We run a 300 mm wafer fab, and its empty wafer pods (FOUPs) are washed by hand, with uneven results. We need an automatic FOUP cleaning machine that takes a closed pod, washes and dries body and door, and returns it closed.

1. Volume and cost: 12 machines a year, each built for at most €450,000.
2. Output: at least 16 pods an hour, with someone at the machine no more than once every ten minutes.
3. Washing: every face of body and door, inside and out. Deionised water only, no chemicals, at most 15 litres a pod.
4. Drying: dry in every crevice. No part of a pod may pass 70 °C.
5. Pods: 390 × 335 × 333 mm, up to 5 kg empty. A forgotten wafer must be noticed before washing; such a pod may weigh 9 kg.
6. Loading: by hand or overhead hoist, at 900 mm, adjustable by 10 mm either way. Pins to SEMI E57, door interface to SEMI E62. At least 75 mm free beside a pod and 30 mm behind it.
7. Space: at most 3.3 m wide, 4.9 m deep and 2.8 m high over everything. At most 4.5 t. It must roll into place on its own wheels.
8. Supplies: 400 V three-phase, 80 A, from above; water at 3 to 4 bar and dry air at 6 to 7 bar, both in 19.05 mm tube; nitrogen at 3 bar in 12.7 mm tube; 50.8 mm drains, and an open drain behind the machine; 250 mm exhaust above.
9. Clean room: air around an open pod must be ISO class 4 or better.
10. Safety: a hand reaching in at the front must stop the motion there before it is hurt.
11. Maker: a stainless fabricator and machine builder. There is no money for moulds, press dies or casting patterns.

## Design

**How many stations make sixteen pods an hour**

I allow nine minutes for washing and spinning a pod, one of them under spray, and six for drying out its crevices. At 16 pods an hour that is 16 × 9 / 60 = 2.4 wash stations and 16 × 6 / 60 = 1.6 dryers, so three and two. Each group can then pass 20 an hour.

One vessel for both jobs would hold a pod for fifteen minutes. Four would give exactly 16 an hour with nothing spare, and each would need a shaft seal that stands both water and vacuum. Four 800 mm rims at 900 mm pitch also take 3,500 mm, more than the permitted width. Three take 2,600 mm.

Sixteen an hour is 2.7 pods between ten-minute visits, so there are three load ports. A buffer of three bodies and three doors stands over them for clean pods whose port is still occupied.

**Opening a pod and carrying it**

A pod should be washed mouth down, so that it drains. Each stage carries its pod 600 mm inward against an upright table. Two pins and two suction cups take the door, and the table swings down. The pod then lies on its door, and once unlatched the body lifts straight off. A 5 kg pod hanging from the upright table pulls about 49 N × 166 / 258 = 32 N at the upper cup, which holds 109 N at −60 kPa. Its moment about the hinge is 49 N × 0.266 m = 13 N m. The geared servo gives 30 N m, which leaves 17 for the table itself.

One actuator turns both latch keys through a slotted bar, so they stay in step. At the ends of travel they get 120 N × 14.1 mm / 2 = 0.85 N m each.

For carrying I weigh a gantry against a six-axis robot. A gantry needs long rails over open pods and a turning wrist as well. A bought clean-room robot with 1,730 mm reach serves every station from one pedestal; its wrist goes out furthest for the left port, 1,588 mm in plan. A 5 kg pod 490 mm from the wrist's centre puts 24 N m on an axis rated at 50; the gripper adds roughly 10.

Holding a pod by friction alone, at a coefficient of 0.2, would take 49 / (2 × 0.2) = 123 N a pad and bend the open body. The PEEK pads therefore have 3 mm ledges that reach under the rim, and 12 mm pistons with 38 N a pad only keep them there. The acceleration at which a pod would slide along the pads has to be worked out, and the robot held below it.

**Washing within fifteen litres**

A bath has to cover the pod. Its envelope alone is 43.5 litres, so a fresh bath for each pod breaks the water limit, and a shared one carries dirt to the next. I spray instead. Six fan nozzles at 0.8 L/min and forty 0.5 mm jets at about 0.18 L/min take 12 L/min at 3 bar, so a minute's spray uses 12 litres. About 2.4 more fill the pipes and are drained afterwards. Heating 16 × 14.4 = 230 litres an hour by 40 K takes 230 × 4.19 × 40 / 3600 = 10.7 kW, and the tank has 12 kW. With one minute of spray in nine, the tubs can take turns at the 40 L/min pump.

The pod turns in a cage, so a few fixed pipes reach all round it. A cage driven from below would put its shaft where the drain and inner spray pipes belong. I hang it from the lid, with motor and bearings above the water. Raising the lid 600 mm lifts the pod off the inner pipes and brings the lower plate 7 mm above the gasket, open to the robot. At 300 rpm a drop 200 mm out feels 31.4² × 0.2 = 197 m/s², about 20 g. Six 500 W lamps and dry air help.

Wetted metal in the tubs is 316L, but for the 301 spring catches and 304 screws on the cage. Pairs of spray pipes are bent as one hoop, with no dead end, and a valve empties the pipes after each rinse. The tub's floor rises 22 mm over 230 mm, so it drains to the hub.

**Water that spinning leaves behind**

Latch cases and seal grooves keep water that warm air reaches slowly, and the pod cannot be made hotter than 70 °C. Vacuum draws it out, but evaporation needs about 2.5 kJ a gram. Radiant discs and a liner should put some 180 W into the body, an estimate still to be tested. Over six minutes that is 65 kJ, enough for 26 g.

A round chamber bears vacuum with a thinner wall. The open gripper, however, is 519 mm wide and enters near both bottom and top, so a round one needs about 670 mm inside. A box 540 mm wide does it, with 12 mm walls, outside ribs and a 20 mm back. It holds about 137 litres; at 100 m³/h the air alone is down to 1 mbar in about 34 seconds.

A hinged cover would sweep 616 mm of the robot's space, so the cover backs off 10 mm and rises 590. In aluminium it weighs 21 kg, and with its yoke it loads the two lifting cylinders to about 340 of 966 N. Steel would take about 730 N. A 63 mm cylinder seats the seal with 1,870 N; the atmosphere then presses with 34 kN.

**Hands outside, clean air inside**

Two tall guards carry one light curtain across all three ports. The dividers between ports are 60 mm shallower, so the beam passes before them. That saves two curtains, but a hand at one port stops all three. A shutter closes each port. The stage stands on two thin webs in 6 mm slots, so there is no wide opening under it.

Seven U15 filter units blow 6,860 m³/h down through the cell. It leaves by 1 m² of low grilles at 1.9 m/s.

**Building twelve a year**

With no moulds or dies, the frame is sawn 304 box tube, drilled in jigs and TIG welded. Skins are laser-cut and folded; tubs are rolled and welded. The sixteen pod nests make 192 a year, too few for a mould, so they are routed from polypropylene. All take body or door in one stepped pocket. Thick aluminium plates are milled, and shafts are turned with their bearing seats in one chucking.

Cost decides the drives. Air cylinders move the stages, shutters and covers. Servos go to the three tables, three lids and three cages, which share three three-axis drives. Robot, pumps, valves, lamps, rail guides and most controls are bought.

Frame and stands are welded first, then come drains, feet, tank and utilities, tubs with lids, pipework, dryers and robot. Ports, guards, shutters, buffer, electrics, doors and roof follow. Each flip table is built with bearings and drive on the bench and set down as a unit.

**Against the brief**

- Cost: not costed; parts and hours must be priced against the €450,000 before release. Air drives, shared servo drives, one robot and the absence of dedicated moulds serve it.
- Output: 20 an hour by station count, and nearly 18 by the tank's heater; the process times and robot cycle are to be tested. Three ports suit ten-minute visits.
- Washing: no chemicals. Spray, pipe filling and up to 0.5 litres as steam make about 14.9 litres a pod, too near 15 to count as met on estimated flows. It is to be measured, and the spray shortened if it is over; coverage is to be tested.
- Drying and 70 °C: to be tested. The discs run at 120 °C, the liner at 100 °C, and steam and lamps are hotter than 70 °C too, so heating time matters. The dryer's 65 kJ would warm a 3.1 kg body that is already dry by some 17 K; the longest safe heating has to be worked out and set in the controller.
- Forgotten wafers: a sensor looks down through the slots as the pod enters; to be tested on dark shells. The stage is laid out for 100 N, so it can carry a 9 kg pod back out.
- Loading: met. Height is 900 mm, and 10 mm lower the castors still clear the floor by 5.5 mm. A hoisted pod has 120 mm beside it at a camera and 43 mm behind it at a stop button, where 75 and 30 are asked. Pins and door interface follow E57 and E62.
- Size: met, at 2.98 m wide over a camera, about 4.43 m deep with guards and rear connections, and 2.545 m high with the feet screwed out by 10 mm, against 3.3, 4.9 and 2.8 m.
- Mass: about 3.7 t dry by estimate, plus 55 kg of water; to be weighed. Four 800 kg castors would not carry it, so there are six, and two of 1,600 kg amidships.
- Supplies: met for those listed, but the two vacuum pumps' 19 mm exhaust hoses also need a connection behind the machine. They must be led into the 250 mm exhaust instead; how to keep water from standing in them, and how wide they must be for the longer way, has to be worked out. The busiest phase adds up to 67 A of the 80, because each tub's lamps have a phase of their own. Tube sizes match, and the tank's 31.75 mm overflow ends over the open drain.
- Air class: to be tested.
- Hand protection: missed low down, where a flat hand can pass unseen through the 48 mm between deck and lowest beam, and an arm from below through the 130 mm between each deck and the guard or divider beside it. Fixed plates must fill the space round the decks and rise in front to the lowest beam; reaching over the curtain has to be checked. Elsewhere to be tested: the shutter is 523 mm behind the beam, which less 8 × (30 − 14) = 128 mm for the curtain's resolution leaves about 0.2 s to stop it, but a loaded stage comes within about 44 mm of the beam, pushed by 295 N. Its stopping time is the weak spot: a hand at 2 m/s covers 44 mm in 0.022 s, before an air cylinder can stop, so this is missed too. The shuttles need a pressure regulator and throttles that leave the stage too weak and slow to hurt a hand; the force has to be worked out and measured, and the stroke will take longer.
- Maker: met; nothing needs a mould, press die or pattern.

Some service stays awkward. The left dryer's 95 kg pump cannot pass sideways between the legs of its stand; it slides out toward the load ports, where the robot's pedestal bars the straight way to the service door. Nobody should carry that weight, so the left wall's panel there, now bonded, must be screwed on, with bolt-in rails from the stand to a lifting trolley outside; the room for both has to be checked. The left tub leaves only after the other two. The chamber's back seam sees an estimated 47 MPa at every pump-down; it is welded right through, and its fatigue life is to be proved. Stiff pod latches may ask more than 0.85 N m; their torque is to be measured on the fab's own pods, and a stronger slide actuator fitted if this one falls short.

The model that follows still lacks the plates round the decks, the weaker shuttles, the pump's screwed panel and rails, and the new way for the exhaust hoses. All four must be in it before I release it.

design.py (build123d, millimetres) builds the pieces and their assembly, and ends with product, the parts list, where each made piece names the folder of its shop programs. Part 1 of 10:

FILE: design.py
"""Automatic cleaner for 300 mm wafer pods: three load ports with flip tables, a robot, three wash tubs, two vacuum dryers."""
import functools
import itertools
import math
from collections import defaultdict, namedtuple

from build123d import *

# ---- Materials, finishes, threads
SS301, SS304, SS304L, SS316L = "stainless spring steel 301", "stainless steel 304", "stainless steel 304L", "stainless steel 316L"
AL6061, AL5052, S235 = "aluminium 6061-T6", "aluminium 5052-H32", "mild steel S235"
BRIGHT, ANODISED, BLACK, ORANGE, BLUE_PANE = "stainless steel", "aluminium", "#26282b paint", "#d9601c paint", "#0872c8 clear"
BLACK_ANODISED = "black anodised aluminium"
PITCH = {3: 0.5, 4: 0.7, 5: 0.8, 6: 1, 8: 1.25, 10: 1.5, 12: 1.75, 16: 2, 20: 2.5}
CLEAR = {3: 3.4, 4: 4.5, 5: 5.5, 6: 6.6, 8: 9, 10: 11, 12: 13.5, 16: 17.5}
SEAT_PRESS = 0.006  # interference of a k5 shaft in a bearing's inner ring; the outer rings stand still, and slide in H7 bores
KNURL = 0.08
PIN_PRESS = {4: 0.025, 6: 0.03, 8: 0.04}  # of a plain pin in its reamed hole
EDGE_BREAK = 0.3  # on cut edges that a hand meets, where a piece is too large to tumble
CENTRE = [(0, 0)]
UP, DOWN, FRONT, BACK, LEFT, RIGHT = (0, 0, 1), (0, 0, -1), (0, -1, 0), (0, 1, 0), (-1, 0, 0), (1, 0, 0)


def grid(us, vs):
    return [(u, v) for u in us for v in vs]


def both(offset, middle=0):
    return (middle - offset, middle + offset)


def polar(radius, degrees):
    return (radius * math.cos(math.radians(degrees)), radius * math.sin(math.radians(degrees)))


def circle_of(count, diameter, start=45):
    return [polar(diameter / 2, start + 360 * k / count) for k in range(count)]


# ---- Frame
WIDTH, HEIGHT, SKIRT_Z = 2880, 2535, 105
DEPTH = 3900
HALF = WIDTH / 2
SKIN, PANEL_DEPTH, GAP = 1.5, 20, 2
BASE_TUBE, POST_TUBE, TOP_TUBE, PORT_TUBE = (80, 80, 4), (50, 50, 3), (80, 50, 3), (40, 40, 3)
BASE_Z, BASE_TOP, BAND_Z, ROOF_Z, SILL_Z = 120, 200, 2190, 2240, 745
INNER = WIDTH - 2 * BASE_TUBE[0]
BEAM_YS = (60, 820, 1580, 1960, 2720, 3480, 3860)
CEILING_YS = (650, 1250, 1850, 2450, 3050, BEAM_YS[5])  # a ceiling grid of 600 for the filter units
POST_X, POST_H = HALF - PANEL_DEPTH - 25, BAND_Z - BASE_TOP
POST_YS = (45, 675, 1735, 2795, 3855)
FOOT_XS = (-1400, -465, 465, 1400)
REAR_POST_X = FOOT_XS[2]
CASTOR_FEET = grid(FOOT_XS, BEAM_YS[:1]) + grid(FOOT_XS[::3], BEAM_YS[-1:])  # a castor stands inward of each
MIDDLE_FEET = grid(FOOT_XS[::3], (BEAM_YS[3],))  # twin-wheel castors inward of these halve the span of the base as it rolls
FEET = CASTOR_FEET + MIDDLE_FEET + [(0, BEAM_YS[-1])]  # all but the front row
CASTOR_AT, CASTOR_AXLE, CASTOR_PLATE, TWIN_CASTOR_PLATE = (174, 10), (26, -57), (98, 98), (164, 120)
CASTOR_BOLTS = {plate: grid(*(both(side / 2 - 10) for side in plate)) for plate in (CASTOR_PLATE, TWIN_CASTOR_PLATE)}
PORT_PITCH = 700
PORT_XS = tuple(-1000 + k * PORT_PITCH for k in range(3))
PORT_POST_XS = tuple(PORT_XS[0] + (k - 0.5) * PORT_PITCH for k in range(4))
SILL_X = (-1390, 770)
SILL_NOTCH = [(-POST_X - 10, 0), (25 - POST_X, 0, 4), (25 - POST_X, 30), (-POST_X - 10, 30)]  # round the corner post
LOWER_PITCH = (SILL_X[1] - SILL_X[0]) / 3
LOWER_XS = tuple(SILL_X[0] + (k + 0.5) * LOWER_PITCH for k in range(3))
LEG_XS, LOWER_INTERLOCK_Z = (SILL_X[0] + LOWER_PITCH - 15, SILL_X[1] - LOWER_PITCH - 15, SILL_X[1] - 60), 320  # each leg holds the switch of a lift-off panel
LOWER_TAB_Z = (145, 175)  # tabs of the lift-off panels stand in slots of the base
TAB_SLOT, TAB_SLOT_XS = (14, LOWER_TAB_Z[1] - LOWER_TAB_Z[0], 2), [x + LOWER_PITCH / 2 for x in LOWER_XS]
BAY_X, BAY_SHEET = (SILL_X[1] + GAP, HALF), 2
BAY_POST_XS = (BAY_X[0] + BAY_SHEET + 25, HALF - BAY_SHEET - 25)
BAY_SCREW_Y = 52
PANEL_SCREW_ZS, UPPER_SCREW_ZS, LIP_SCREW = (600, 1790), (1000, 1940), 11
INTERLOCK_AT, INTERLOCK_TAIL = (12, 2050), 78
# The service door's guard lock, on the side of its post: x from the post's middle, y from the door's face, z from the tongue
LOCK_Z, LOCK_X, LOCK_Y, LOCK_H, LOCK_STOP_RISE = 1270, (25, 69), (24, 68), (-22, 230), 170
LOCK_SCREWS = grid((POST_YS[0],), (30, 215))
PORT_SCREW_X = 165
GUARD_H, DIVIDER_H, GUARD_REACH, DIVIDER_REACH = 1115, 732, 500, 440  # the light curtain passes before the dividers
GUARD_TUBE = (*PORT_TUBE[:2], 5)  # a post's wall takes a push of 200 N on its guard's nose
GUARD_FIXINGS, DIVIDER_FIXINGS = both(440), both(250)  # from the guard's middle
FASCIA_FLANGE, FASCIA_BEND = 34, 5
PAN_Z, PAN_DEPTH, PAN_T, PAN_DRAIN_X = 125, 55, 2, 1290
PANS = ("Drip pan", "Drip pan", "Narrow drip pan", "Tub drip pan", "Tub drip pan", "Utility drip pan")
LEAK_SENSORS = {"Tub drip pan-1": (-1280, 2600), "Tub drip pan-2": (-1280, 3300), "Utility drip pan-1": (-900, 3720)}  # each pan under water has a sensor and a drain valve
IONISER_SCREWS = grid(both(900, PORT_XS[1]), (0,))

# ---- Bought guides and cylinders
RAIL_H, RAIL_PITCH, CARRIAGE_SCREWS = 28, 60, grid(both(13), both(13))  # profile rail 15
# Rodless cylinders: width, barrel height, slider length and height, cap length, screw, stroke
SHUTTLE_CYLINDER, SHUTTER_CYLINDER, COVER_CYLINDER = (36, 30, 100, 8, 30, 5, 600), (22, 24, 60, 8, 24, 5, 420), (45, 45, 120, 30, 40, 6, 590)
FLIP_MOTOR, CAGE_MOTOR, LIFT_MOTOR = (60, 98), (80, 112), (80, 150)  # flange and length
FLIP_ROTOR, CAGE_ROTOR, FLIP_RATIO, CAGE_RATIO = (14, 67), (19, 56), 50, 10  # shaft, and its reach into the gearbox
FLIP_CARRIER, CAGE_CARRIER = (44, (-54, -30)), (64, (-64, -40))  # planet carriers: diameter, and place from the gearbox's face

# ---- The pod, lying on its mouth, and the nest that takes its body or its door
POD, POD_RIM, POD_DOOR = (390, 335, 333), 34, (365, 307, 22)
NEST_DOOR_SEAT, NEST_BODY_SEAT, NEST_H, NEST_BASE, NEST_SCREWS = 24, 34, 48, 8, grid(both(192), (0,))
NEST_WINDOW = (POD[0] - 40, POD[1] - 40, 60)


def rail_holes(length):
    count = int((length - 20) // RAIL_PITCH) + 1
    return [(0, (k - (count - 1) / 2) * RAIL_PITCH) for k in range(count)]

# ---- Panels, doors and roof
PANEL_Z = (BASE_TOP + GAP, BAND_Z - GAP)
LIP = 21
UPPER_W = PORT_PITCH - PORT_TUBE[0] - 2 * GAP
WINDOW_W, WINDOW_H, WINDOW_BORDER, TRIM_T = 436, 497, 27, 10  # heights from the sill
WINDOW_SCREWS, TRIM_THREAD = grid(both(232), (60, 430)), (0, -6.5)  # the trims are screwed from behind
STATUS_Z, STATUS_SIZE = 600, (400, 70)
LAMP_XS, STATUS_STOP_X, STATUS_SCREW_XS = tuple(-160 + 60 * k for k in range(5)), 155, both(187)
LAMP_COLOURS = {"red": "#a5222a", "amber": "#c98a12", "white": "#f4f4f0", "blue": "#2f62c0", "green": "#8fe3b4"}
LATCH_X, LATCH_Z, LATCH_CAM = 186, 652, 68
LATCH_CUT_OUT, LATCH_SCREW = (22, (-88, 11), 11), [(0, -98)]  # about the spindle
DOOR_LATCH_Z, HINGE_Z, KNUCKLE_ZS, HINGE_OFFSET = 1150, 650, range(0, 1500, 250), 10
AIR_SLOT, AIR_SLOT_PITCH, AIR_SLOT_COUNT, AIR_SLOT_RISE = (200, 10, 5), (215, 25), (4, 14), 60  # nine low grilles, 1 m2 in all, let 1.9 m3/s out at 6 Pa
SIDE_DOOR_SWING, REAR_DOOR_SWINGS = 145, (100, 100, 178)  # each opens until it meets its neighbour or the post
FACILITY_TOP, FACILITY_T = 420, 3  # the rear doors stand over the plate that takes the supplies
SIDE_BAY, REAR_BAY = POST_YS[2] - POST_YS[1], 2 * REAR_POST_X
REAR_STOP_AT = (3760, 1400)  # in the right wall, within reach of the rear doors
CABINET_BAY = POST_YS[1] - POST_YS[0] - 50
CABINET_FAN_ZS, FAN_CUT_OUT = (640, 1860), 177
ROOF_YS, ROOF_W = (40, CEILING_YS[1], CEILING_YS[3], DEPTH - 40), WIDTH - 80
FILTER_UNITS, FILTER_UNIT = [(0, 350), *grid(both(600), (950, 2150, 2750))], (1175, 575, 280)  # FFU 1175 x 575
EXHAUST_AT, EXHAUST_D = (-1020, 3670), 250
CAMERA_XS, CAMERA_Y, CAMERA_Z, CAMERA_SCREWS = (-1346, 927), 170, 2466, grid(both(20), (11,))
CAMERA_REACH, CAMERA_TILT = 44, 16
PLUG_WAY = 22  # through the fascia behind each camera and the tower
TOWER_AT, TOWER_W, TOWER_DEEP, TOWER_BASE, TOWER_TIER, TOWER_CAP = (1302, 2261), 68, 38, 32, 37.5, 30
TOWER_SCREWS, TOWER_BACK = grid(both(18), (16,)), 3

# ---- Guards
GUARD_W, GUARD_RAIL, GUARD_CORNER, GUARD_PANE, GUARD_GROOVE = 40, 25, 35, 5, 6
SPINE_DEEP, SPINE_T, SPINE_FOOT, PANE_GROOVE = 100, 8, 20, GUARD_PANE + 0.4
RAIL_SCREW = [(0, -SPINE_FOOT / 2)]
GUARD_PANE_SCREWS = [(-37, 0)] + [(y, z) for y, rise in ((-46, 80), (-62, 160), (-37, 320), (-46, 400), (-62, 480)) for z in both(rise)]
DIVIDER_PANE_SCREWS = [(-55, 0)] + [(y, z) for y, rise in ((-65, 102), (-85, 147), (-55, 293), (-65, 309)) for z in both(rise)]
PANE_HOLE = 7  # acrylic grows on its shoulder screws
CURTAIN_RISE, CURTAIN_SCREW_X, CURTAIN_HOLES, CURTAIN_LONG = 10, 12, 940, 906
CURTAIN_CABLE_X, CURTAIN_CABLE_Z, BUSH_HOLE = 9.5, 32, 8  # its cable passes post and spine in a bush

# ---- Operator's place
CONSOLE_X, CONSOLE_Z, CONSOLE_SIZE, CONSOLE_T = 1104, 1424, (523, 581), 3
CONSOLE_SCREWS = [at for at in grid((0, *both(CONSOLE_SIZE[0] / 2)), (0, *both(CONSOLE_SIZE[1] / 2))) if at != (0, 0)]
MONITOR_Z, MONITOR, SCREEN, MONITOR_DEEP = -6, (476, 292), (443, 258), 44  # from the console's middle
VESA = grid(both(50), both(50))  # VESA 100
USB_AT, KEY_AT, CONSOLE_STOPS = grid((177, 229), (218,)), (30, -230), grid((124, 218), (-230,))
RECESS_Z, RECESS, RECESS_BORDER, RECESS_DEEP = 993, (440, 176), 20, 62
RECESS_SCREWS = grid(both(180), both(RECESS[1] / 2 + 12))
TRAY_W, TRAY_LONG, TRAY_DROP, TRAY_TILT = 436, 162, 10, 9  # the tray's underside lies TRAY_DROP under its pivot
TRAY_PIVOT_Y = 11
TRAY_PIVOT = (TRAY_PIVOT_Y, TRAY_DROP / math.cos(math.radians(TRAY_TILT)) + (TRAY_PIVOT_Y + TRIM_T) * math.tan(math.radians(TRAY_TILT)) - RECESS[1] / 2)
TRAY_HANDLE = grid(both(48), (-146,))

# ---- Load ports: x from the port's middle, y from the front face, z from the sill
PORT_W, PORT_Y, PORT_CORNER, PORT_BASE_T, DECK_Z, DECK_T, DECK_END = 400, (-410, 860), 30, 10, 79, 6, 560
PORT_SCREWS, SKIRT_SCREWS = grid(both(PORT_SCREW_X), (20, BEAM_YS[1])), grid((130, 520), (PORT_BASE_T / 2,))
LOAD_Z, LOAD_Y, SHUTTLE_STROKE = 900 - SILL_Z, -250, SHUTTLE_CYLINDER[-1]
SHUTTLE_RAIL_X, SHUTTLE_RAIL_Y, SHUTTLE_RAIL = 79, LOAD_Y + SHUTTLE_STROKE / 2, 760
SHUTTLE_RAIL_SCREWS = [(x, SHUTTLE_RAIL_Y + y) for x in both(SHUTTLE_RAIL_X) for _, y in rail_holes(SHUTTLE_RAIL)[::4]]
SADDLE_Z, SADDLE_T = PORT_BASE_T + RAIL_H, 16
# The stage, about the wafers' axis in the plane of the pins' feet
STAGE_W, STAGE_Y, STAGE_CORNER, STAGE_T = 380, (-150, 140), 25, 10
# It stands on two thin webs, whose slots in the deck are too narrow for a finger (ISO 13857); its cables rise side by side in a window of the right web, its hoses behind that web
WEB_X, WEB_Y, WEB_T, DECK_SLOT, WEB_WINDOW = 110, (-100, 45), 4, 6, (-5, 5)
STAGE_SCREWS, SADDLE_SCREWS = grid(both(WEB_X + 22), (WEB_Y[0] + 15, WEB_Y[1] - 15)), [(x + u, v) for x in both(SHUTTLE_RAIL_X) for u, v in CARRIAGE_SCREWS]
KINEMATIC_PINS, DOOR_FACE = [(-115, 80), (115, 80), (0, -120)], 166  # load port, SEMI E57
PRESENCE_PINS, LOCKOUT_PINS, PURGE_NOZZLES = grid(both(46), (-120,)), grid(both(46), (100,)), grid(both(131), (115,))
HOOK_PIVOT, HOOK_SCREWS = (-15, -25), grid((28, 42), (-15,))
HOOK_WINDOW = (45, 56, 5)
# The flip table, about its axis
FLIP_Y, FLIP_Z = 616, 149
TABLE_TOP, TABLE_T, TABLE_W, TABLE_Y = FLIP_Y - LOAD_Y - SHUTTLE_STROKE - DOOR_FACE, 12, 336, (5, 335)
TABLE_UNDER, CHEEK_T, FLIP_FOOT = TABLE_TOP - TABLE_T, 10, PORT_BASE_T - FLIP_Z
DOOR_MIDDLE, KEY_X = LOAD_Z + 166.5 - FLIP_Z, 129  # port door, SEMI E62
DOOR_PINS, DOOR_KEYS = [(70, DOOR_MIDDLE + 105), (-70, DOOR_MIDDLE - 105)], grid(both(KEY_X), (DOOR_MIDDLE,))
CUP_FLOOR, CUP_BASE, CUP_BEAD, CUP_BORE, CUP_COLLAR = -7, 2, 0.5, 12, 30
BLOCK_X, BRACKET_X, FLIP_FOOT_SCREWS = (132, 166), (66, 80), grid((0,), both(20))
TABLE_SCREWS, APRON_SCREW, STUB_SCREWS = grid((25, 185), (TABLE_TOP - TABLE_T / 2,)), [(TABLE_Y[0] + 5, 56)], circle_of(2, 38, 90)
FLIP_GEARBOX, FLIP_GEARBOX_SCREWS, TABLE_REST = 98, circle_of(4, 70), (-150, 232)
CRANK, KEY_BAR_Z, KEY_FLAT = 20, (52, 58), (-28, -20)
CRANK_THROW = CRANK * math.sin(math.radians(45))
KEY_BAR_Y = DOOR_MIDDLE + (CRANK + CRANK_THROW) / 2
KEY_SLIDE_SCREWS, KEY_BAR_SCREWS = grid(both(44), (0,)), grid(both(9), (0,))
# The port's board hangs under its base, parts downward
BOARD, BOARD_AT, BOARD_RISE, BOARD_SCREWS = (110, 80, 1.6), (40, 340), 8, grid(both(50), both(35))
# Each socket: its middle, how it is turned, and its nets from pin 1
BOARD_SOCKETS = {"J1": ((46, -16), 90, ["24V_IN", "GND", "BUS_A", "BUS_B"]),
                 "J2": ((-46, 16), 270, ["+24V", "POD_LEFT", "+24V", "POD_RIGHT", "+24V", "HOOK_UP", "HOOK_DOWN"]),
                 "J3": ((-46, -13), 270, ["+24V", "SHUTTLE_IN", "SHUTTLE_OUT", "+24V", "SHUTTER_UP", "SHUTTER_DOWN", "+24V", "WAFER", "GND"]),
                 "J4": ((-14, 32), 0, ["KEYS_OPEN", "KEYS_SHUT", "+24V", "GND", "UNLATCH", "LATCH"]),
                 "J5": ((46, 14), 270, [net for colour in LAMP_COLOURS for net in ("+24V", f"LAMP_{colour.upper()}")])}
# The stage's cable chain lies on its side beside the saddle
CHAIN_R, CHAIN_Z, CHAIN_BEND_Y, CHAIN_END_Y, SADDLE_TIE_Y = 38, 41, -315, 50, -45
CHAIN_X = WEB_X + CHAIN_R
CHAIN_SCREW = [(CHAIN_X + CHAIN_R - 18, CHAIN_END_Y - 8)]
# Cable ties under the base, each with the way of its bundle, and the openings that the bundles rise through
PORT_TIES = [((-130, 480), RIGHT), ((150, 250), BACK), ((73, 520), BACK), ((-90, 660), BACK)]
CHAIN_SLOT, HOSE_SLOT, MOTOR_SLOT, TABLE_HOLE, REED_SLOT, BRACKET_TIE_Z = (165, 140), (-60, 480), (-90, 770), (73, 574), (45, 260), -60
# The shutter
SHUTTER_Y, SHUTTER_Z, SHUTTER_W, SHUTTER_STROKE = (62, 67), (DECK_Z + 4, 530), 450, SHUTTER_CYLINDER[-1]
GUIDE_X, GUIDE_BACK, GUIDE_Z = (WINDOW_W / 2, WINDOW_W / 2 + 22), 75, (6, 1000)
SHUTTER_PEG = (sum(GUIDE_X) / 2, 516)
SHUTTER_SCREWS = grid(both(150), (SHUTTER_PEG[1],))
LAMP_WIRES_AT = (10, WINDOW_H + 16)  # through the guides
WAFER_SENSOR_AT = (117, 36, 533)  # over the passing pod, beside its hoist flange: it looks down through all 25 slots
SHUTTER_INTERLOCK_AT, GUIDE_EAR = (GUIDE_BACK + 12, SHUTTER_PEG[1]), (25, 32)  # in an ear of the left guide
GUIDE_TIE_ZS, GUIDE_TIE_IN = tuple(30 + 140 * k for k in range(4)), 7  # cable ties pass round its rear corner through two holes that meet

# ---- Robot: a bought six-axis arm behind the right port
ROBOT_AT, ROBOT_BOLTS = (510, 1770, 610), grid(both(165), both(165))
SHOULDER, UPPER_ARM, ELBOW_RISE, FOREARM, WRIST = (150, 480), 780, 130, 800, 110  # the lengths
WRIST_AT, TOOL_HEADING = (-360, ROBOT_AT[1], 1280), 245
TOOL_SCREWS, TOOL_PIN = circle_of(4, 50), [(0, 25)]  # ISO 9409-1-50-4-M6
TOOL_SPACER, TOOL_SCREW_SEAT = 70, 5.8  # keeps the wrist outside a tub's lid and the elbow off a raised dryer cover
PEDESTAL_BOLTS, PEDESTAL_PLATE, PEDESTAL_PIPE = grid(both(232), both((BEAM_YS[3] - BEAM_YS[2]) / 2)), 20, (324, 8)
# ---- Gripper, from the tool flange: z outward, x along the jaws' travel
GRIPPER_T, GRIP_POINT, JAW_STROKE, JAW_OPEN, JAW_PAD = 12, 310, 45, 220.5, 27  # 441 open, 351 shut: bodies are 390 wide, doors 365
JAW_X, JAW_RAIL_X, JAW_RAIL, JAW_LUG = 170, 155, 140, 125
# The pads' ledges carry the pod, so small pistons do: 38 N a pad bend the open rim in by 1, which leaves 0.9 a side round its door
JAW_ROD_Y, JAW_AXIS, JAW_BORE, JAW_ROD = 11, 62, 12, 8
JAW_PINION_R, JAW_DRIVE_LONG, JAW_DRIVE_W = JAW_ROD_Y - JAW_ROD / 2, 144, 52
JAW_RAIL_SCREWS = [(s * JAW_RAIL_X + y, 0) for s in both(1) for _, y in rail_holes(JAW_RAIL)[::2]]
JAW_DRIVE_SCREWS, FINGER_SCREWS, PAD_SCREWS = [(-60, -38), (60, 38)], grid((0,), (50, 74)), grid((0,), both(35, GRIP_POINT))
PAD_LEDGE, GRIP_RISE = 3, 12  # a ledge reaches under the rim, so far below the tool's axis

# ---- Wash stations, about the tub's axis, z from the floor
TUB_XS, TUB_Y, TUB_R, TUB_WALL, TUB_RIM_R = (-900, 0, 900), 2960, 360, 3, 400
TUB_BEARER, TUB_BEARER_X, TUB_BEARER_Y = (50, 100, 3), 250, (-320, BEAM_YS[-1] - TUB_Y)
TUB_FOOT, TUB_RIM_Z, TUB_RIM_T, TUB_BOLTS = BASE_TOP + TUB_BEARER[1], 1036, 12, [(-TUB_BEARER_X, -290), (TUB_BEARER_X, 290)]
HUB_R, HUB_Z, FLOOR_RISE, GRATE_R = 130, (387, 407), 22, 355
GRATE_Z = HUB_Z[1] + FLOOR_RISE * (GRATE_R - HUB_R) / (TUB_R - HUB_R)  # it lies on the floor's cone, and lifts out for cleaning
FEED_PIPE, GAS_PIPE, DRAIN_PIPE, DUCT_PIPE = (19.05, 1.6, 38), (12.7, 1.2, 25), (50.8, 2, 100), (101.6, 4, 180)  # diameter, wall, bend radius
SPRAY_D, SPRAY_BORE, INNER_PIPE_R, OUTER_PIPE_R, OUTER_RING_Z = FEED_PIPE[0], 12, 70, 325, (372, 397)
# Two spray pipes are one hoop of tube, which leaves no dead end for water to stand in
HOOP_R, INNER_HOOP_H, OUTER_HOOP_H = 50, 380, 590
JET_D, JET_PITCH, JET_COUNT, JET_FOOT, NOZZLE_D, NOZZLE_ALONG = 0.5, 70, 5, 105, 8, (6.5, 17.5)
INNER_NOZZLES, LANCE_NOZZLES = [(HOOP_R, 215, 0), (0, INNER_HOOP_H, 20)], [(0, 448, 14), (0, 588, -7)]  # each: y and z on its pipe, and degrees upward
INNER_HOOP_ANGLES, OUTER_HOOP_ANGLES, LANCE_ANGLE = (45, 225), (0, 90, 180), 270
INNER_PIPES, OUTER_PIPES = ([polar(r, leg) for angle in angles for leg in both(math.degrees(math.asin(HOOP_R / r)), angle)]
                            for r, angles in ((INNER_PIPE_R, INNER_HOOP_ANGLES), (OUTER_PIPE_R, OUTER_HOOP_ANGLES)))
OUTER_PIPES.append(polar(OUTER_PIPE_R, LANCE_ANGLE))
CENTRE_LAMPS, WALL_LAMP_ANGLES, WALL_LAMP_R, LAMP_BOX = circle_of(2, 216), (45, 135, 225, 315), 420, (100, (500, TUB_RIM_Z - TUB_RIM_T), 442)
GLAND_LONG, SHELL_TAPE_ZS = 26, (450, 680, 910)
TUB_PROBE, TUB_LIMITER, HUB_CHANNEL = [polar(108, 315)], [polar(108, 0)], grid(both(12, INNER_PIPE_R), (0,)) + grid(both(-12, INNER_PIPE_R), (12,))
FEED_Z, INNER_FEED, OUTER_FEED = 330, (polar(INNER_PIPE_R, 135), -130), polar(OUTER_PIPE_R, 126)
VALVE_BLOCK_X, VALVE_BLOCK_Y, VALVE_BLOCK_H = (-300, -100), (455, 660), 100
# Five valves let water and air to either set of pipes, and steam to the inner. A sixth empties both into the trap after each rinse and at rest.
PILOTS, PILOT_H = [*[(VALVE_BLOCK_X[0] + 20 + 40 * k, 520) for k in range(5)], (VALVE_BLOCK_X[1] - 40, 560)], 125
BLOCK_DRAIN_AT, TRAP_SPIGOT_AT, DRAIN_SPIGOT = (470, 13), (-5, 276), 15  # y and z; the block's port lies under the bores of both feeds
BLOCK_AIR_AT = (490, 32)  # the drying air enters the first block here, and goes on by its header
VALVE_BLOCK_SCREWS = grid((-TUB_BEARER_X,), (475, 640))
MEDIA_INLETS = {"air": (-280, 570), "steam": (-200, 605), "water": (-120, 640)}
DUCT_X, DUCT_Z, EXHAUST_Z = 180, 900, 2040
# Each tub drains through a trap of its own; the drain falls from under the hub, by the trap's inlet and outlet, to the rear wall
TRAP_AT, TRAP_R, TRAP_TOP, TRAP_INLET, DRAIN_ZS = (165, 415), 50, 296, 72, (264, 256, 249, 244)
GASKET_T, GASKET_SQUEEZE, LID_OVERTRAVEL = 12, 4, 10  # the lift is taught where its lid shuts, and has stroke to spare
LID_Z, LID_T, LID_STROKE, LID_LEAD, LID_ARM_X = TUB_RIM_Z + GASKET_T - GASKET_SQUEEZE, 6, 600, 10, 90
SPINDLE_HOUSING_H, SPINDLE_BEARINGS, CAGE_GEARBOX, CAGE_GEARBOX_SCREWS = 186, (8, 54), 97, circle_of(4, 100)  # from the lid's underside
SPINDLE_THREAD, SPINDLE_NUT_Z = 27, SPINDLE_BEARINGS[1] + 16.05  # the nut is tightened on a shoulder of the spindle, which leaves the bearings 0.05 of end play
CAGE_COUPLING_Z, COUPLING_KEY_ZS = 98, (110, 155)
CAGE_R, CAGE_ROD, CAGE_RODS, CAGE_PLATE_ZS, CAGE_PLATE_T, SPIDER_Z, SPIDER_T = 300, 30, grid(both(279), (0,)), (455, 895), 6, 1005, 8
CATCH_T, CATCH_BEND, CATCH_X, CATCH_YS, CATCH_REACH, CATCH_LEAD = 0.8, 4, 212, both(88), 3.5, (5.5, 15)
LIFT_COLUMN, LIFT_BACK = (120, 60, 4), BEAM_YS[5] - 30 - TUB_Y
LIFT_Z, LIFT_CARRIAGE_Z, LIFT_SCREW_Y = (1000, 1960), (1080, 1260), LIFT_BACK - 42
LIFT_SCREWS, LID_BRACKET_SCREWS = grid(both(35), (1300, 1820)), grid(both(35), (1110, 1230))
COLUMN_TIE_ZS, LID_TIE, RING_TIE_R, RING_TIE_ANGLES = (700, 1100, 1540, 1800), (-160, 190), 382, (0, 62, 100, 180)
LAMP_JUNCTION_Z, LAMP_JUNCTION_SCREWS, UNDER_FLOOR_ANGLES = 380, grid((0,), both(48)), (73, 107)

# ---- Vacuum dryers, about the middle of the chamber's floor, the cover toward -y
DRYERS, CHAMBER_Z = ((-1025, 2130, 90), (1050, 1040, 180)), 950  # x, y, and how each is turned
CHAMBER_W, CHAMBER_D, CHAMBER_H, CHAMBER_WALL, CHAMBER_CORNER = 540, 440, 550, 12, 24
RIB_Y, RIB_T, RIB_OUT, FLANGE_T, COVER_T, BACK_T = 180, 15, 40, 20, 20, 20
BACK_Y = CHAMBER_D / 2 + BACK_T
STAND_BEARER, STAND_LEGS, CHAMBER_BOLTS = 1220, grid(both(RIB_Y), both(RIB_Y)), grid(both(260), both(RIB_Y))
STAND_FLOOR = BASE_TOP + 50 + 5 - CHAMBER_Z
UPRIGHT_X, UPRIGHT_H = CHAMBER_W / 2 + RIB_OUT + 25, 1020
SHELF_ZS, SHELF_T, SHELF_Y = (CHAMBER_CORNER, 440), 5, -16
SEAL_CORD, SEAL_GROOVE, SEAL_OUT, SEAL_DROP = 5.33, (4.4, 9.3, 4.25), 20, 10  # a dovetail of 60 degrees: mouth, floor and depth; its cutter drops in at the top
DISC_D, DISC_Z, DISC_GLAND = 280, (14, 22), CHAMBER_WALL + 12  # radiant discs on floor and roof shine into the body and onto the door
LINER_W, LINER_Y, LINER_Z, LINER_T, LINER_GLAND, LINER_SOCKET = 510, (-190, 208), (135, 425), 4, (0, 280), 24  # a radiant liner round three sides of the body, over the gripper's fingers
COVER_Y, COVER_BACK_OFF, CLOSER_SPARE, COVER_STROKE = -CHAMBER_D / 2 - FLANGE_T, 10, 5, COVER_CYLINDER[-1]
YOKE_Y, YOKE_T = -RIB_Y - 25 - COVER_CYLINDER[1] - COVER_CYLINDER[3], 50  # the closing cylinder bows it by 0.2
YOKE_H, YOKE_BUSH = 100, (16.1, 18, 20)  # the bush's bore, outside and length
SLIDER_SCREWS, CLOSER, CLOSER_SCREWS, COVER_PIN_XS = grid((0,), both(35)), 76, circle_of(2, 80), both(245)
# The probe docks on the pod's left purge port 3.5 before its stroke ends; the stopper ends its own on the pod's top
PURGE_PORTS = [(x, DOOR_FACE - y) for x, y in PURGE_NOZZLES]  # over the pod's mouth
PROBE_AT, PROBE_STROKE = (PURGE_PORTS[0][0], SHELF_ZS[0] + SHELF_T + NEST_BODY_SEAT + PURGE_PORTS[0][1]), 90
PUMP_PORT, GAUGE_PORT, VENT_PORT, PORT_STUB = (0, 60), (150, 60), (-150, 60), 62
KF40, KF16, KF_WEB = (55, 41.2, 44.5, 40), (30, 17.2, 20, 16), 3.9  # outside, recess, tube, bore
VALVE_LONG, PUMP_H, PUMP_SCREWS = 130, 350, grid(both(260), (0,))
HOSE_LONG = -CHAMBER_WALL - PORT_STUB - VALVE_LONG - 3 * KF_WEB - STAND_FLOOR - PUMP_H
LEG_TIE_ZS, CROSS_TIE_XS, UPRIGHT_TIE_ZS, YOKE_END, YOKE_TIE_XS = (-540, -240), (80, -250), (30, 580), UPRIGHT_X + 47, (250, 110)

# ---- Buffer: a shelf for pod bodies and one for doors, over the shuttles
BUFFER_Y, BUFFER_ZS, BUFFER_XS, BUFFER_T = 320, (1472, 1940), tuple(10 + 490 * k for k in (-1, 0, 1)), 3  # 590 from the flip axis; the largest pod sweeps 571
BUFFER_SCREWS = [(x + u, v) for x in BUFFER_XS for u, v in NEST_SCREWS]

# ---- Electrical cabinet, behind the console
CABINET_X, CABINET_Y = (BAY_POST_XS[0] + 25, POST_X + 23), (30, POST_YS[1] - 25)
PLATE_Y, PLATE_W, PLATE_Z, PLATE_RISE, PLATE_TIE_Z = 385, 478, (490, 2175), 20, 520
PLATE_X = CABINET_X[0] + 2 + PLATE_RISE
PLATE_SCREWS = grid(both(PLATE_W / 2 + LIP_SCREW), (560, 1340, 2110))
DIN_RAIL, DIN_SCREWS = 384, grid(both(160), (0,))
DUCT_W, DUCT_DEEP, RUNG_ZS = 40, 80, (700, 1060, 1270, 1520, 1740, 1930, 2150)  # the ducts form a ladder
SIDE_DUCT_X = (DIN_RAIL + DUCT_W) / 2 + 1
# Each rail: its height, and the devices on it from the left
DIN_ROWS = {2040: [*["Safety contactor"] * 2, "Distribution block", "Service breakers", "Main switch", "Dryer relay"],
            1835: ["Load breakers"],
            1630: [*["Heater relay"] * 3, "Terminal strip"],
            1395: ["Control fuses", "Host computer", "Network switch", "Pump starters", "Control supply"],
            1165: ["Logic controller", "Safety controller"]}
# Each device: width, height, depth, height of its front, depth of its shoulders, depth and pitch of its terminals
DIN_DEVICES = {"Main switch": (92, 90, 70, 45, 44, 42, 18), "Distribution block": (120, 90, 60, 45, 44, 42, 12), "Safety contactor": (55, 114, 130, 68, 91, 55, 17.5),
               "Service breakers": (37, 85, 68, 45, 44, 42, 17.5), "Load breakers": (370, 85, 68, 45, 44, 42, 17.5), "Heater relay": (54, 110, 140, 70, 120, 55, 7),
               "Terminal strip": (215, 60, 50, 36, 42, 40, 5.2), "Control fuses": (80, 100, 110, 50, 80, 55, 3.5), "Host computer": (110, 130, 130, 120, 125, 55, 5),
               "Network switch": (74, 110, 100, 100, 95, 55, 5), "Control supply": (70, 125, 128, 110, 115, 55, 7.5), "Pump starters": (45, 110, 114, 60, 95, 55, 7),
               "Logic controller": (220, 100, 75, 50, 58, 40, 3.5), "Safety controller": (150, 100, 114, 50, 90, 55, 3.5), "Dryer relay": (18, 90, 80, 45, 65, 55, 5.2)}
TWO_TIERS, TIER_STEP = ("Terminal strip", "Safety controller", "Dryer relay", "Pump starters"), 20  # these have a second row of terminals behind the first
WAY_PITCH = {"2.5 mm2": 5.2, "4 mm2": 6.2, "6 mm2": 8.2}  # the narrowest way that takes a wire
# The load breakers from the left, each with its rating and its poles. A tub's lamps have a live and a neutral pole in one module, with a 30 mA trip.
LOAD_BREAKERS = {"Drives": ("C16", 3), "Tank": ("C20", 3), "Steam": ("C13", 3), **{f"Tub {n}": ("C16 RCBO", 1) for n in (1, 2, 3)}, "Robot": ("C16", 3), "Dryer 1": ("C6", 3), "Dryer 2": ("C6", 3)}
SERVO_DRIVE, SERVO_DRIVES_AT, SERVO_DRIVE_SCREWS = (110, 224, 200), grid((-120, 0, 120), (890,)), grid((0,), both(122))
CONTROLLER_AT, CONTROLLER_H = (1135, 370), 290
EARTH_STUD_AT, DOOR_STUD_AT = (1000, RUNG_ZS[5]), (500, 900)
WALL_TIE_AT, DOOR_BRIDGE_AT, BRIDGE_H = (1350, 1400), (490, 1020), 7  # the door's wires are tied at both sides of its hinge
IONISER_HOLE = (PLATE_Y + SIDE_DUCT_X + 4, BAND_Z + 25)


def din_places():
    """Each device in turn, with its place on the plate."""
    for z, devices in DIN_ROWS.items():
        x = 1 - DIN_RAIL / 2
        for device in devices:
            wide = DIN_DEVICES[device][0]
            yield device, x + wide / 2, z
            x += wide + 1


MAIN_SWITCH_AT = next((PLATE_Y + x, z) for device, x, z in din_places() if device == "Main switch")
MAINS_AT, SWITCH_FRONT = (PLATE_X + DIN_DEVICES["Main switch"][5], MAIN_SWITCH_AT[0]), 7.5 + DIN_DEVICES["Main switch"][2]
SWITCH_PLATE, SWITCH_PLATE_DEEP, SWITCH_SOCKET = 66, 25, 15  # its handle stands on a bracket, flush in a window of the door
GROMMET_AT, MAINS_GLAND = (PLATE_X + 14, PLATE_Y - SIDE_DUCT_X), (-10, 36)

# ---- Cable trays. Each: its axis, middle, underside, ends, height of its sides, number of lanes, and rows of tie holes
LANE, TIE_HOLE, CABLE_TRAY_T, REAR_TRAY_SCREW_Z = 25, 6, 2, 460
CABLE_TRAYS = {"Front": ("x", PLATE_Y, BASE_TOP, (-1365, CABINET_X[0]), 50, 12, (-1180, -950, -700, -200, 60, 450, 740)),
               "Main": ("y", -450, BASE_TOP, (548, BEAM_YS[5]), 50, 12, (660, 1170, 1515, 2020, 2450, 2660, 3100, 3330)),
               "Branch": ("x", 1365, BASE_TOP, (-287, 845), 50, 6, (-180, 340, 660)),
               "Rear": ("x", 3387, 440, (-1000, 1000), 30, 4, (-940, -640, -360, -240, 150, 540, 660, 950))}


def lane_offset(count, k):
    return (k - (count - 1) / 2) * LANE


def lane_middle(name, k):
    _, middle, _, _, _, count, _ = CABLE_TRAYS[name]
    return middle + lane_offset(count, k)


# ---- Utility bay, behind the tubs
BAY_DECK_X, BAY_DECK_Y, BAY_DECK_Z = (-700, 1330), (3520, 3825), TUB_FOOT + 4
SOCKET, INLET_Z, INLET_Y, INLET_BODY = 15, 360, 3770, 90
INLET_XS = {"nitrogen": -1320, "air": -1240, "water": -200}
HEADER_Z, HEADER_YS = 1080, {medium: TUB_Y + y for medium, (_, y) in MEDIA_INLETS.items()}
DROP_XS, DROP_FOOT = {medium: [tub + x for tub in TUB_XS] for medium, (x, _) in MEDIA_INLETS.items()}, TUB_FOOT + VALVE_BLOCK_H - SOCKET
MEDIA_BAR = {"air": 7, "steam": 1, "water": 4}
LAST_TUB, BRANCH_TUBS, BRANCH_HOLE = {"air": 2, "steam": 0, "water": 0}, {"air": (1,), "steam": (1, 2), "water": (1, 2)}, 14
TANK_AT, TANK, TANK_CORNER, TANK_LID_T = (215, 3675), (570, 270, 420), 20, 6
TANK_SCREWS = [(-TANK[0] / 2 - 15, 100), (TANK[0] / 2 + 15, -100)]
TANK_FILL, TANK_HEATER, TANK_LEVEL, TANK_HATCH, TANK_DRAIN = (-215, -5), (90, 40), (220, 40), (-80, 30), (170, 100)
# A standpipe, which is also the tank's vent, takes in the drain valve and falls through the rear wall, where it ends over the building's open drain
HAND_HOLE, TANK_OVERFLOW, OVERFLOW_PIPE, OVERFLOW_ZS, TANK_VALVE_Z = 150, (TANK_DRAIN[0], -35), (31.75, 1.6, 60), (242, 238), (-53, 3)
WATER_PUMP_AT, WATER_PUMP_LONG, WATER_PUMP_SCREWS, WATER_PORT_Z = (665, 3745), 220, grid((0,), both(68)), 40
WATER_FILTER_AT, WATER_FILTER_SCREWS, FILTER_PORT = (875, HEADER_YS["water"]), [(-47, 47), (47, -47)], 65
STEAMER_AT, STEAMER, STEAMER_SCREWS = (1160, 3670), (280, 280, 480), grid(both(155), (0,))
VALVE_ISLAND_AT, VALVE_ISLAND_SCREWS = (CABLE_TRAYS["Main"][1], 3720), grid(both(160), (0,))
VALVE_ISLAND, PUMP_LANES, PUMP_EXHAUST_Z = (300, 130, 60), (0, 10), 240


# ======== Features. Each acts on the BuildPart that calls it. A size is (from, to), or one number for a centred width.
# Across an axis, places are (y, z) for "x", (x, z) for "y" and (x, y) for "z".
PLANES = {"x": Plane.YZ, "y": Plane.XZ, "z": Plane.XY}
AXES = {"x": Vector(RIGHT), "y": Vector(BACK), "z": Vector(UP)}
PIECES, THREADS = {}, []


def span(size):
    return size if isinstance(size, tuple) else (-size / 2, size / 2)


def point(axis, along, at):
    return PLANES[axis].from_local_coords(at) + AXES[axis] * along


def rounded_path(corners, radii, closed):
    """Lines through the corners, with a tangent arc wherever a corner has a radius."""
    stations = []
    for k, (corner, radius) in enumerate(zip(corners, radii)):
        if not radius:
            stations.append((corner, None, corner))
            continue
        back, ahead = (corners[k - 1] - corner).normalized(), (corners[(k + 1) % len(corners)] - corner).normalized()
        half = math.acos(back.dot(ahead)) / 2
        leg, rise = radius / math.tan(half), radius / math.sin(half) - radius
        stations.append((corner + back * leg, corner + (back + ahead).normalized() * rise, corner + ahead * leg))
    edges = []
    for k, (start, middle, end) in enumerate(stations):
        if (k or closed) and (start - stations[k - 1][2]).length > 1e-6:
            edges.append(Edge.make_line(stations[k - 1][2], start))
        if middle is not None:
            edges.append(Edge.make_three_point_arc(start, middle, end))
    return Wire(edges)


def outline(corners):
    """A sketch through corners (u, v) or (u, v, radius)."""
    return Face(rounded_path([Vector(*c[:2]) for c in corners], [c[2] if len(c) > 2 else 0 for c in corners], True))


def rect(u, v, r=0):
    (u0, u1), (v0, v1) = span(u), span(v)
    return outline([(u0, v0, r), (u1, v0, r), (u1, v1, r), (u0, v1, r)])


def hexagon(flats):
    return outline(circle_of(6, flats / math.cos(math.pi / 6), 0))


def pad(sketch, axis, along, at=CENTRE, mode=Mode.ADD):
    start, end = sorted(span(along))
    faces = [Pos(point(axis, start, place)) * (PLANES[axis] * sketch) for place in at]
    extrude(faces, amount=end - start, dir=AXES[axis], mode=mode)


def pocket(sketch, axis, along, at=CENTRE):
    pad(sketch, axis, along, at, Mode.SUBTRACT)


def block(x, y, z):
    pad(rect(x, y), "z", z)


def notch(x, y, z):
    pocket(rect(x, y), "z", z)


def boss(d, axis, along, at=CENTRE):
    pad(Face(Wire.make_circle(d / 2)), axis, along, at)


def drill(d, axis, along, at=CENTRE):
    pocket(Face(Wire.make_circle(d / 2)), axis, along, at)


def thread(male, d, axis, along, at=CENTRE, pitch=None):
    for place in at:
        ends = [[round(c, 3) for c in point(axis, a, place)] for a in span(along)]
        THREADS.append({"male": male, "d": d, "pitch": pitch or PITCH[d], "from": ends[0], "to": ends[1]})


def tap(d, axis, along, at=CENTRE, pitch=None):
    drill(d, axis, along, at)
    thread(False, d, axis, along, at, pitch)


def stud(d, axis, along, at=CENTRE, pitch=None):
    boss(d, axis, along, at)
    thread(True, d, axis, along, at, pitch)


def tie_holes(axis, along, at, way):
    """Two holes astride a bundle that runs that way."""
    across = PLANES[axis].to_local_coords(AXES[axis].cross(Vector(way))) * (LANE / 2)
    drill(TIE_HOLE, axis, along, [(u + s * across.X, v + s * across.Y) for u, v in at for s in both(1)])


def relieved_stud(d, long):
    """Corners of a turned stud under z = 0, from its tip to its shoulder, with a lead-in and a thread relief."""
    root, relief = d / 2 - 0.7 * PITCH[d], 2 * PITCH[d]
    thread(True, d, "z", (-relief, -long))
    return [(0, -long), (root, -long), (d / 2, d / 2 - root - long), (d / 2, -relief), (root, -relief), (root, 0)]


def turn(profile, axis="z", at=CENTRE, mode=Mode.ADD):
    """Revolves corners (radius, along) about the axis."""
    across = PLANES[axis].x_dir
    for place in at:
        origin = point(axis, 0, place)
        revolve(Plane(origin, across, across.cross(AXES[axis])) * outline(profile), Axis(origin, AXES[axis]), mode=mode)


def countersink(d, axis, along, at=CENTRE):
    """A clearance hole for an ISO 10642 screw whose head lies flush at the first end of along."""
    top, end = along
    head, hole = 1.12 * d, CLEAR[d] / 2
    turn([(0, top), (head, top), (hole, top + math.copysign(head - hole, end - top)), (hole, end), (0, end)], axis, at, Mode.SUBTRACT)


def break_edges(*ways):
    """Chamfers the cut edges that lie furthest out each way, but not those across the sheet. A slanted way takes one edge, and what runs on from it."""
    def square(edge):
        one, other = (face.normal_at(edge @ 0.5) for face in faces() if edge in face.edges())
        return abs(one.dot(other)) < 0.5

    chamfer([edge for way in ways for edge in edges().group_by(Axis((0, 0, 0), way))[-1] if edge.length > 2 * SKIN and square(edge)], EDGE_BREAK)


def break_rims(way):
    """Chamfers the rims of the openings just cut, on the side that looks this way."""
    chamfer(edges(Select.LAST).group_by(Axis((0, 0, 0), way))[-1], EDGE_BREAK)


def fold(line, t, axis, along, mode=Mode.ADD):
    """Sheet of thickness t about a middle line; a corner's inside radius is t, or its third number."""
    points, sides = [Vector(*p[:2]) for p in line], {1: [], -1: []}
    ways = [(b - a).normalized() for a, b in zip(points, points[1:])]
    for k, p in enumerate(points):
        before, after = ways[max(k - 1, 0)], ways[min(k, len(ways) - 1)]
        mitre = Vector(UP).cross(before + after) * (t / 2 / (1 + before.dot(after)))
        bend, inside = before.cross(after).Z, line[k][2] if len(line[k]) > 2 else t
        for side, corners in sides.items():
            q = p + mitre * side
            corners.append((q.X, q.Y, 0 if abs(bend) < 1e-9 else inside if bend * side > 0 else inside + t))
    pad(outline(sides[1] + sides[-1][::-1]), axis, along, mode=mode)


def tray(x, z, depth, t, sides=None, lip=0, long=False):
    """A panel with its face on y = 0 and four flanges toward +y; the side flanges may be deeper, and end in outward lips. Long ones are bent on a wide die."""
    (x0, x1), (z0, z1), m, sides, r = span(x), span(z), t / 2, sides or depth, 2 * t if long else t
    left = [(x0 - lip, sides - m), (x0 + m, sides - m, r)] if lip else [(x0 + m, sides)]
    right = [(x1 - m, sides - m, r), (x1 + lip, sides - m)] if lip else [(x1 - m, sides)]
    fold([*left, (x0 + m, m, r), (x1 - m, m, r), *right], t, "z", (z0 + r + t, z1 - r - t))
    fold([(depth, z0 + m), (m, z0 + m, r), (m, z1 - m, r), (depth, z1 - m)], t, "x", (x0 + r + t, x1 - r - t))


def tube(section, axis, along):
    w, h, wall = section
    pad(rect(w, h, wall + 1), axis, along)
    pocket(rect(w - 2 * wall, h - 2 * wall, 1), axis, along)

def pipe(size, corners):
    d, wall, radius = size
    corners = [Vector(c) for c in corners]
    path = rounded_path(corners, [0, *[radius] * (len(corners) - 2), 0], False)
    ring = Face(Wire.make_circle(d / 2), [Wire.make_circle(d / 2 - wall)])
    sweep(Plane(corners[0], z_dir=corners[1] - corners[0]) * ring, path)


def poppet_guide(bore, axis, along, at=CENTRE):
    """The bar across the mouth of a hose fitting that has a non-return valve."""
    pad(rect(1.5, bore + 1), axis, along, at)


def listed(entry):
    """Enters make_side_plate as "Side plate" among the product's pieces, with the threads that its features cut."""
    def enter(build):
        folder = build.__name__.removeprefix("make_")
        piece = PIECES[folder.replace("_", " ").capitalize()] = dict(entry) if "bought" in entry else {"folder": folder, **entry}

        @functools.cache
        @functools.wraps(build)
        def make():
            THREADS.clear()
            shape = build()
            if THREADS and not piece.get("bought", "").startswith(("ISO", "BEARING")):
                piece["threads"] = list(THREADS)
            return shape
        return make
    return enter


def made(material, finish=BRIGHT, **more):
    return listed({"material": material, "finish": finish, **more})


def bought(name, material, finish, grams, **more):
    return listed({"bought": name, "material": material, "finish": finish, "grams": grams, **more})


# ======== Screws, all A2 stainless. Those on pumps and on what moves are set with thread lock, except next to acrylic
STANDARDS = {"Cap screw": "ISO4762", "Button screw": "ISO7380", "Countersunk screw": "ISO10642", "Hexagon bolt": "ISO4017", "Set screw": "ISO4026"}
CAP_HEADS = {3: (5.5, 2.5), 4: (7, 3), 5: (8.5, 4), 6: (10, 5), 8: (13, 6), 10: (16, 8), 12: (18, 10), 16: (24, 14)}
BUTTON_HEADS = {3: (5.7, 2), 4: (7.6, 2.5), 5: (9.5, 3), 6: (10.5, 4), 8: (14, 5)}
HEXAGON_HEADS = {8: (13, 5.3), 10: (16, 6.4), 16: (24, 10)}


@functools.cache
def make_cap_screw(d, length):
    head, key = CAP_HEADS[d]
    with BuildPart() as p:
        turn([(0, -length), (d / 2, -length), (d / 2, 0), (head / 2, 0), (head / 2, d), (0, d)])
        pocket(hexagon(key), "z", (d / 2, d))
    return p.part


@functools.cache
def make_button_screw(d, length):
    head, key = BUTTON_HEADS[d]
    with BuildPart() as p:
        turn([(0, -length), (d / 2, -length), (d / 2, 0), (head / 2, 0), (head / 2, 0.55 * d, 0.45 * d), (0, 0.55 * d)])
        pocket(hexagon(key), "z", (0.2 * d, d))
    return p.part


@functools.cache
def make_countersunk_screw(d, length):
    with BuildPart() as p:
        turn([(0, -length), (d / 2, -length), (d / 2, -0.62 * d), (1.12 * d, 0), (0, 0)])
        pocket(hexagon(BUTTON_HEADS[d][1]), "z", (-0.4 * d, 0))
    return p.part


@functools.cache
def make_hexagon_bolt(d, length):
    flats, high = HEXAGON_HEADS[d]
    with BuildPart() as p:
        pad(hexagon(flats), "z", (0, high))
        boss(d, "z", (-length, 0))
    return p.part


@functools.cache
def make_set_screw(d, length):
    with BuildPart() as p:
        boss(d, "z", (-length, 0))
        pocket(hexagon(d / 2), "z", (-d / 2, 0))
    return p.part


def ring(bore, outside, along):
    with BuildPart() as p:
        boss(outside, "z", along)
        drill(bore, "z", along)
    return p.part


# ======== Frame: TIG-welded stainless tube
@made(SS304)
def make_base_rail():
    with BuildPart() as p:
        tube(BASE_TUBE, "y", DEPTH - PANEL_DEPTH)
        break_edges(FRONT, BACK)
        drill(24, "z", (-40, -30), grid((0,), (0, *both(BEAM_YS[3] - BEAM_YS[0]))))
    return p.part


def base_beam(feet, slots=()):
    with BuildPart() as p:
        tube(BASE_TUBE, "x", INNER)
        break_edges(LEFT, RIGHT)
        drill(24, "z", (-40, -30), grid(feet, (0,)))
        break_rims(DOWN)
        if slots:
            pocket(rect(*TAB_SLOT), "y", (-40, -30), grid(slots, (0,)))
    return p.part


@made(SS304)
def make_base_beam():
    return base_beam((0, *[ROBOT_AT[0] + x for x, _ in PEDESTAL_BOLTS[::2]]))


@made(SS304)
def make_front_base_beam():
    return base_beam(FOOT_XS[1:3], TAB_SLOT_XS)


@made(SS304)
def make_foot_pad():
    with BuildPart() as p:
        pad(rect(60, 60, 3), "z", (0, BASE_Z - SKIRT_Z))
        tap(20, "z", (0, BASE_Z - SKIRT_Z))
    return p.part


@bought("levelling foot M20 x 110, base 92, stainless, with nut, 20 kN", SS304, BRIGHT, 980)
def make_levelling_foot():
    with BuildPart() as p:
        turn([(0, 0), (44, 0), (44, 3), (46, 3), (46, 12, 3), (13, 26), (0, 26)])  # on its sole pad
        pad(hexagon(22), "z", (26, 37))
        stud(20, "z", (37, 150))
        pad(hexagon(30), "z", (37, 52))
    return p.part


def castor_pad(plate):
    """About its foot."""
    (x, y), (u, v), through = CASTOR_AT, (side / 2 + 1 for side in plate), BASE_Z - SKIRT_Z
    with BuildPart() as p:
        pad(outline([(-30, -30, 3), (x - u, y - v, 3), (x + u, y - v, 3), (x + u, y + v, 3), (x - u, y + v, 3), (-30, 30, 3)]), "z", through)
        tap(20, "z", through)
        tap(8, "z", through, [(x + u, y + v) for u, v in CASTOR_BOLTS[plate]])
    return p.part


@made(SS304)
def make_castor_pad():
    return castor_pad(CASTOR_PLATE)


@made(SS304)
def make_twin_castor_pad():
    return castor_pad(TWIN_CASTOR_PLATE)


def castor(plate, wheels):
    (y, z), side = CASTOR_AXLE, wheels[-1] + 31
    with BuildPart() as p:
        pad(rect(*plate, 8), "z", (-5, 0))
        boss(plate[1] - 32, "z", (-14, -5))
        pad(outline([(-36, -14), (42, -14), (42, z - 14, 13), (y - 12, z - 14, 13), (-14, -28, 20), (-36, -20)]), "x", 2 * side)
        notch(2 * side - 10, 120, (-90, -20))
        boss(12, "x", 2 * side + 2, [CASTOR_AXLE])
        for x in wheels:
            turn([(0, x - 25), (32.5, x - 25, 4), (32.5, x + 25, 4), (0, x + 25)], "x", [CASTOR_AXLE])
        pad(hexagon(17), "x", (side + 1, side + 8), [CASTOR_AXLE])
        drill(CLEAR[8], "z", (-5, 0), CASTOR_BOLTS[plate])
    return p.part


@bought("low swivel castor 65 x 50, nylon wheel, plate 98 x 98, 800 kg", "steel and PA6", BLACK, 1320)
def make_castor():
    return castor(CASTOR_PLATE, (0,))


@bought("low twin-wheel swivel castor, two nylon wheels 65 x 50, plate 164 x 120, 1600 kg", "steel and PA6", BLACK, 2400)
def make_twin_castor():
    return castor(TWIN_CASTOR_PLATE, both(27))


def post(lips="y", interlock=False):
    """Its outer face looks to -y; z = 0 is the top of the base."""
    with BuildPart() as p:
        tube(POST_TUBE, "z", (0, POST_H))
        tap(5, lips, (-25, -22), grid(both(LIP_SCREW), [z - BASE_TOP for z in PANEL_SCREW_ZS]))
        if interlock:
            at = [(INTERLOCK_AT[0], INTERLOCK_AT[1] - BASE_TOP)]
            tap(12, "y", (-25, -22), at, pitch=1)
            drill(16, "y", (22, 25), at)
    return p.part


@made(SS304)
def make_post():
    return post()


@made(SS304)
def make_latch_post():
    return post(interlock=True)


@made(SS304)
def make_lock_post():
    with BuildPart() as p:
        add(post())
        tap(5, "x", (25, 22), [(y - POST_YS[0], LOCK_Z + z - BASE_TOP) for y, z in LOCK_SCREWS])
    return p.part


@made(SS304)
def make_corner_latch_post():
    return post("x", interlock=True)


@made(SS304)
def make_bay_post():
    holes = grid((BAY_SCREW_Y - POST_YS[0],), [z - BASE_TOP for z in PANEL_SCREW_ZS])
    with BuildPart() as p:
        tube(POST_TUBE, "z", (0, POST_H))
        tap(5, "x", (-25, -22), holes)
        tap(5, "x", (25, 22), holes)
    return p.part


def top_rail(length):
    with BuildPart() as p:
        tube(TOP_TUBE, "x", length)
        for s in both(1):
            pocket(outline([(s * length / 2, -40), (s * length / 2, 40), (s * (length / 2 - 80), 40)]), "z", 60)  # mitre
            pocket(outline([(s * length / 2, -40), (s * length / 2, 2 * EDGE_BREAK - 40), (s * (length / 2 - 2 * EDGE_BREAK), -40)]), "z", 60)  # its tip is ground off
    return p.part


@made(SS304)
def make_top_cross_rail():
    return top_rail(WIDTH)


@made(SS304)
def make_top_side_rail():
    return top_rail(DEPTH)
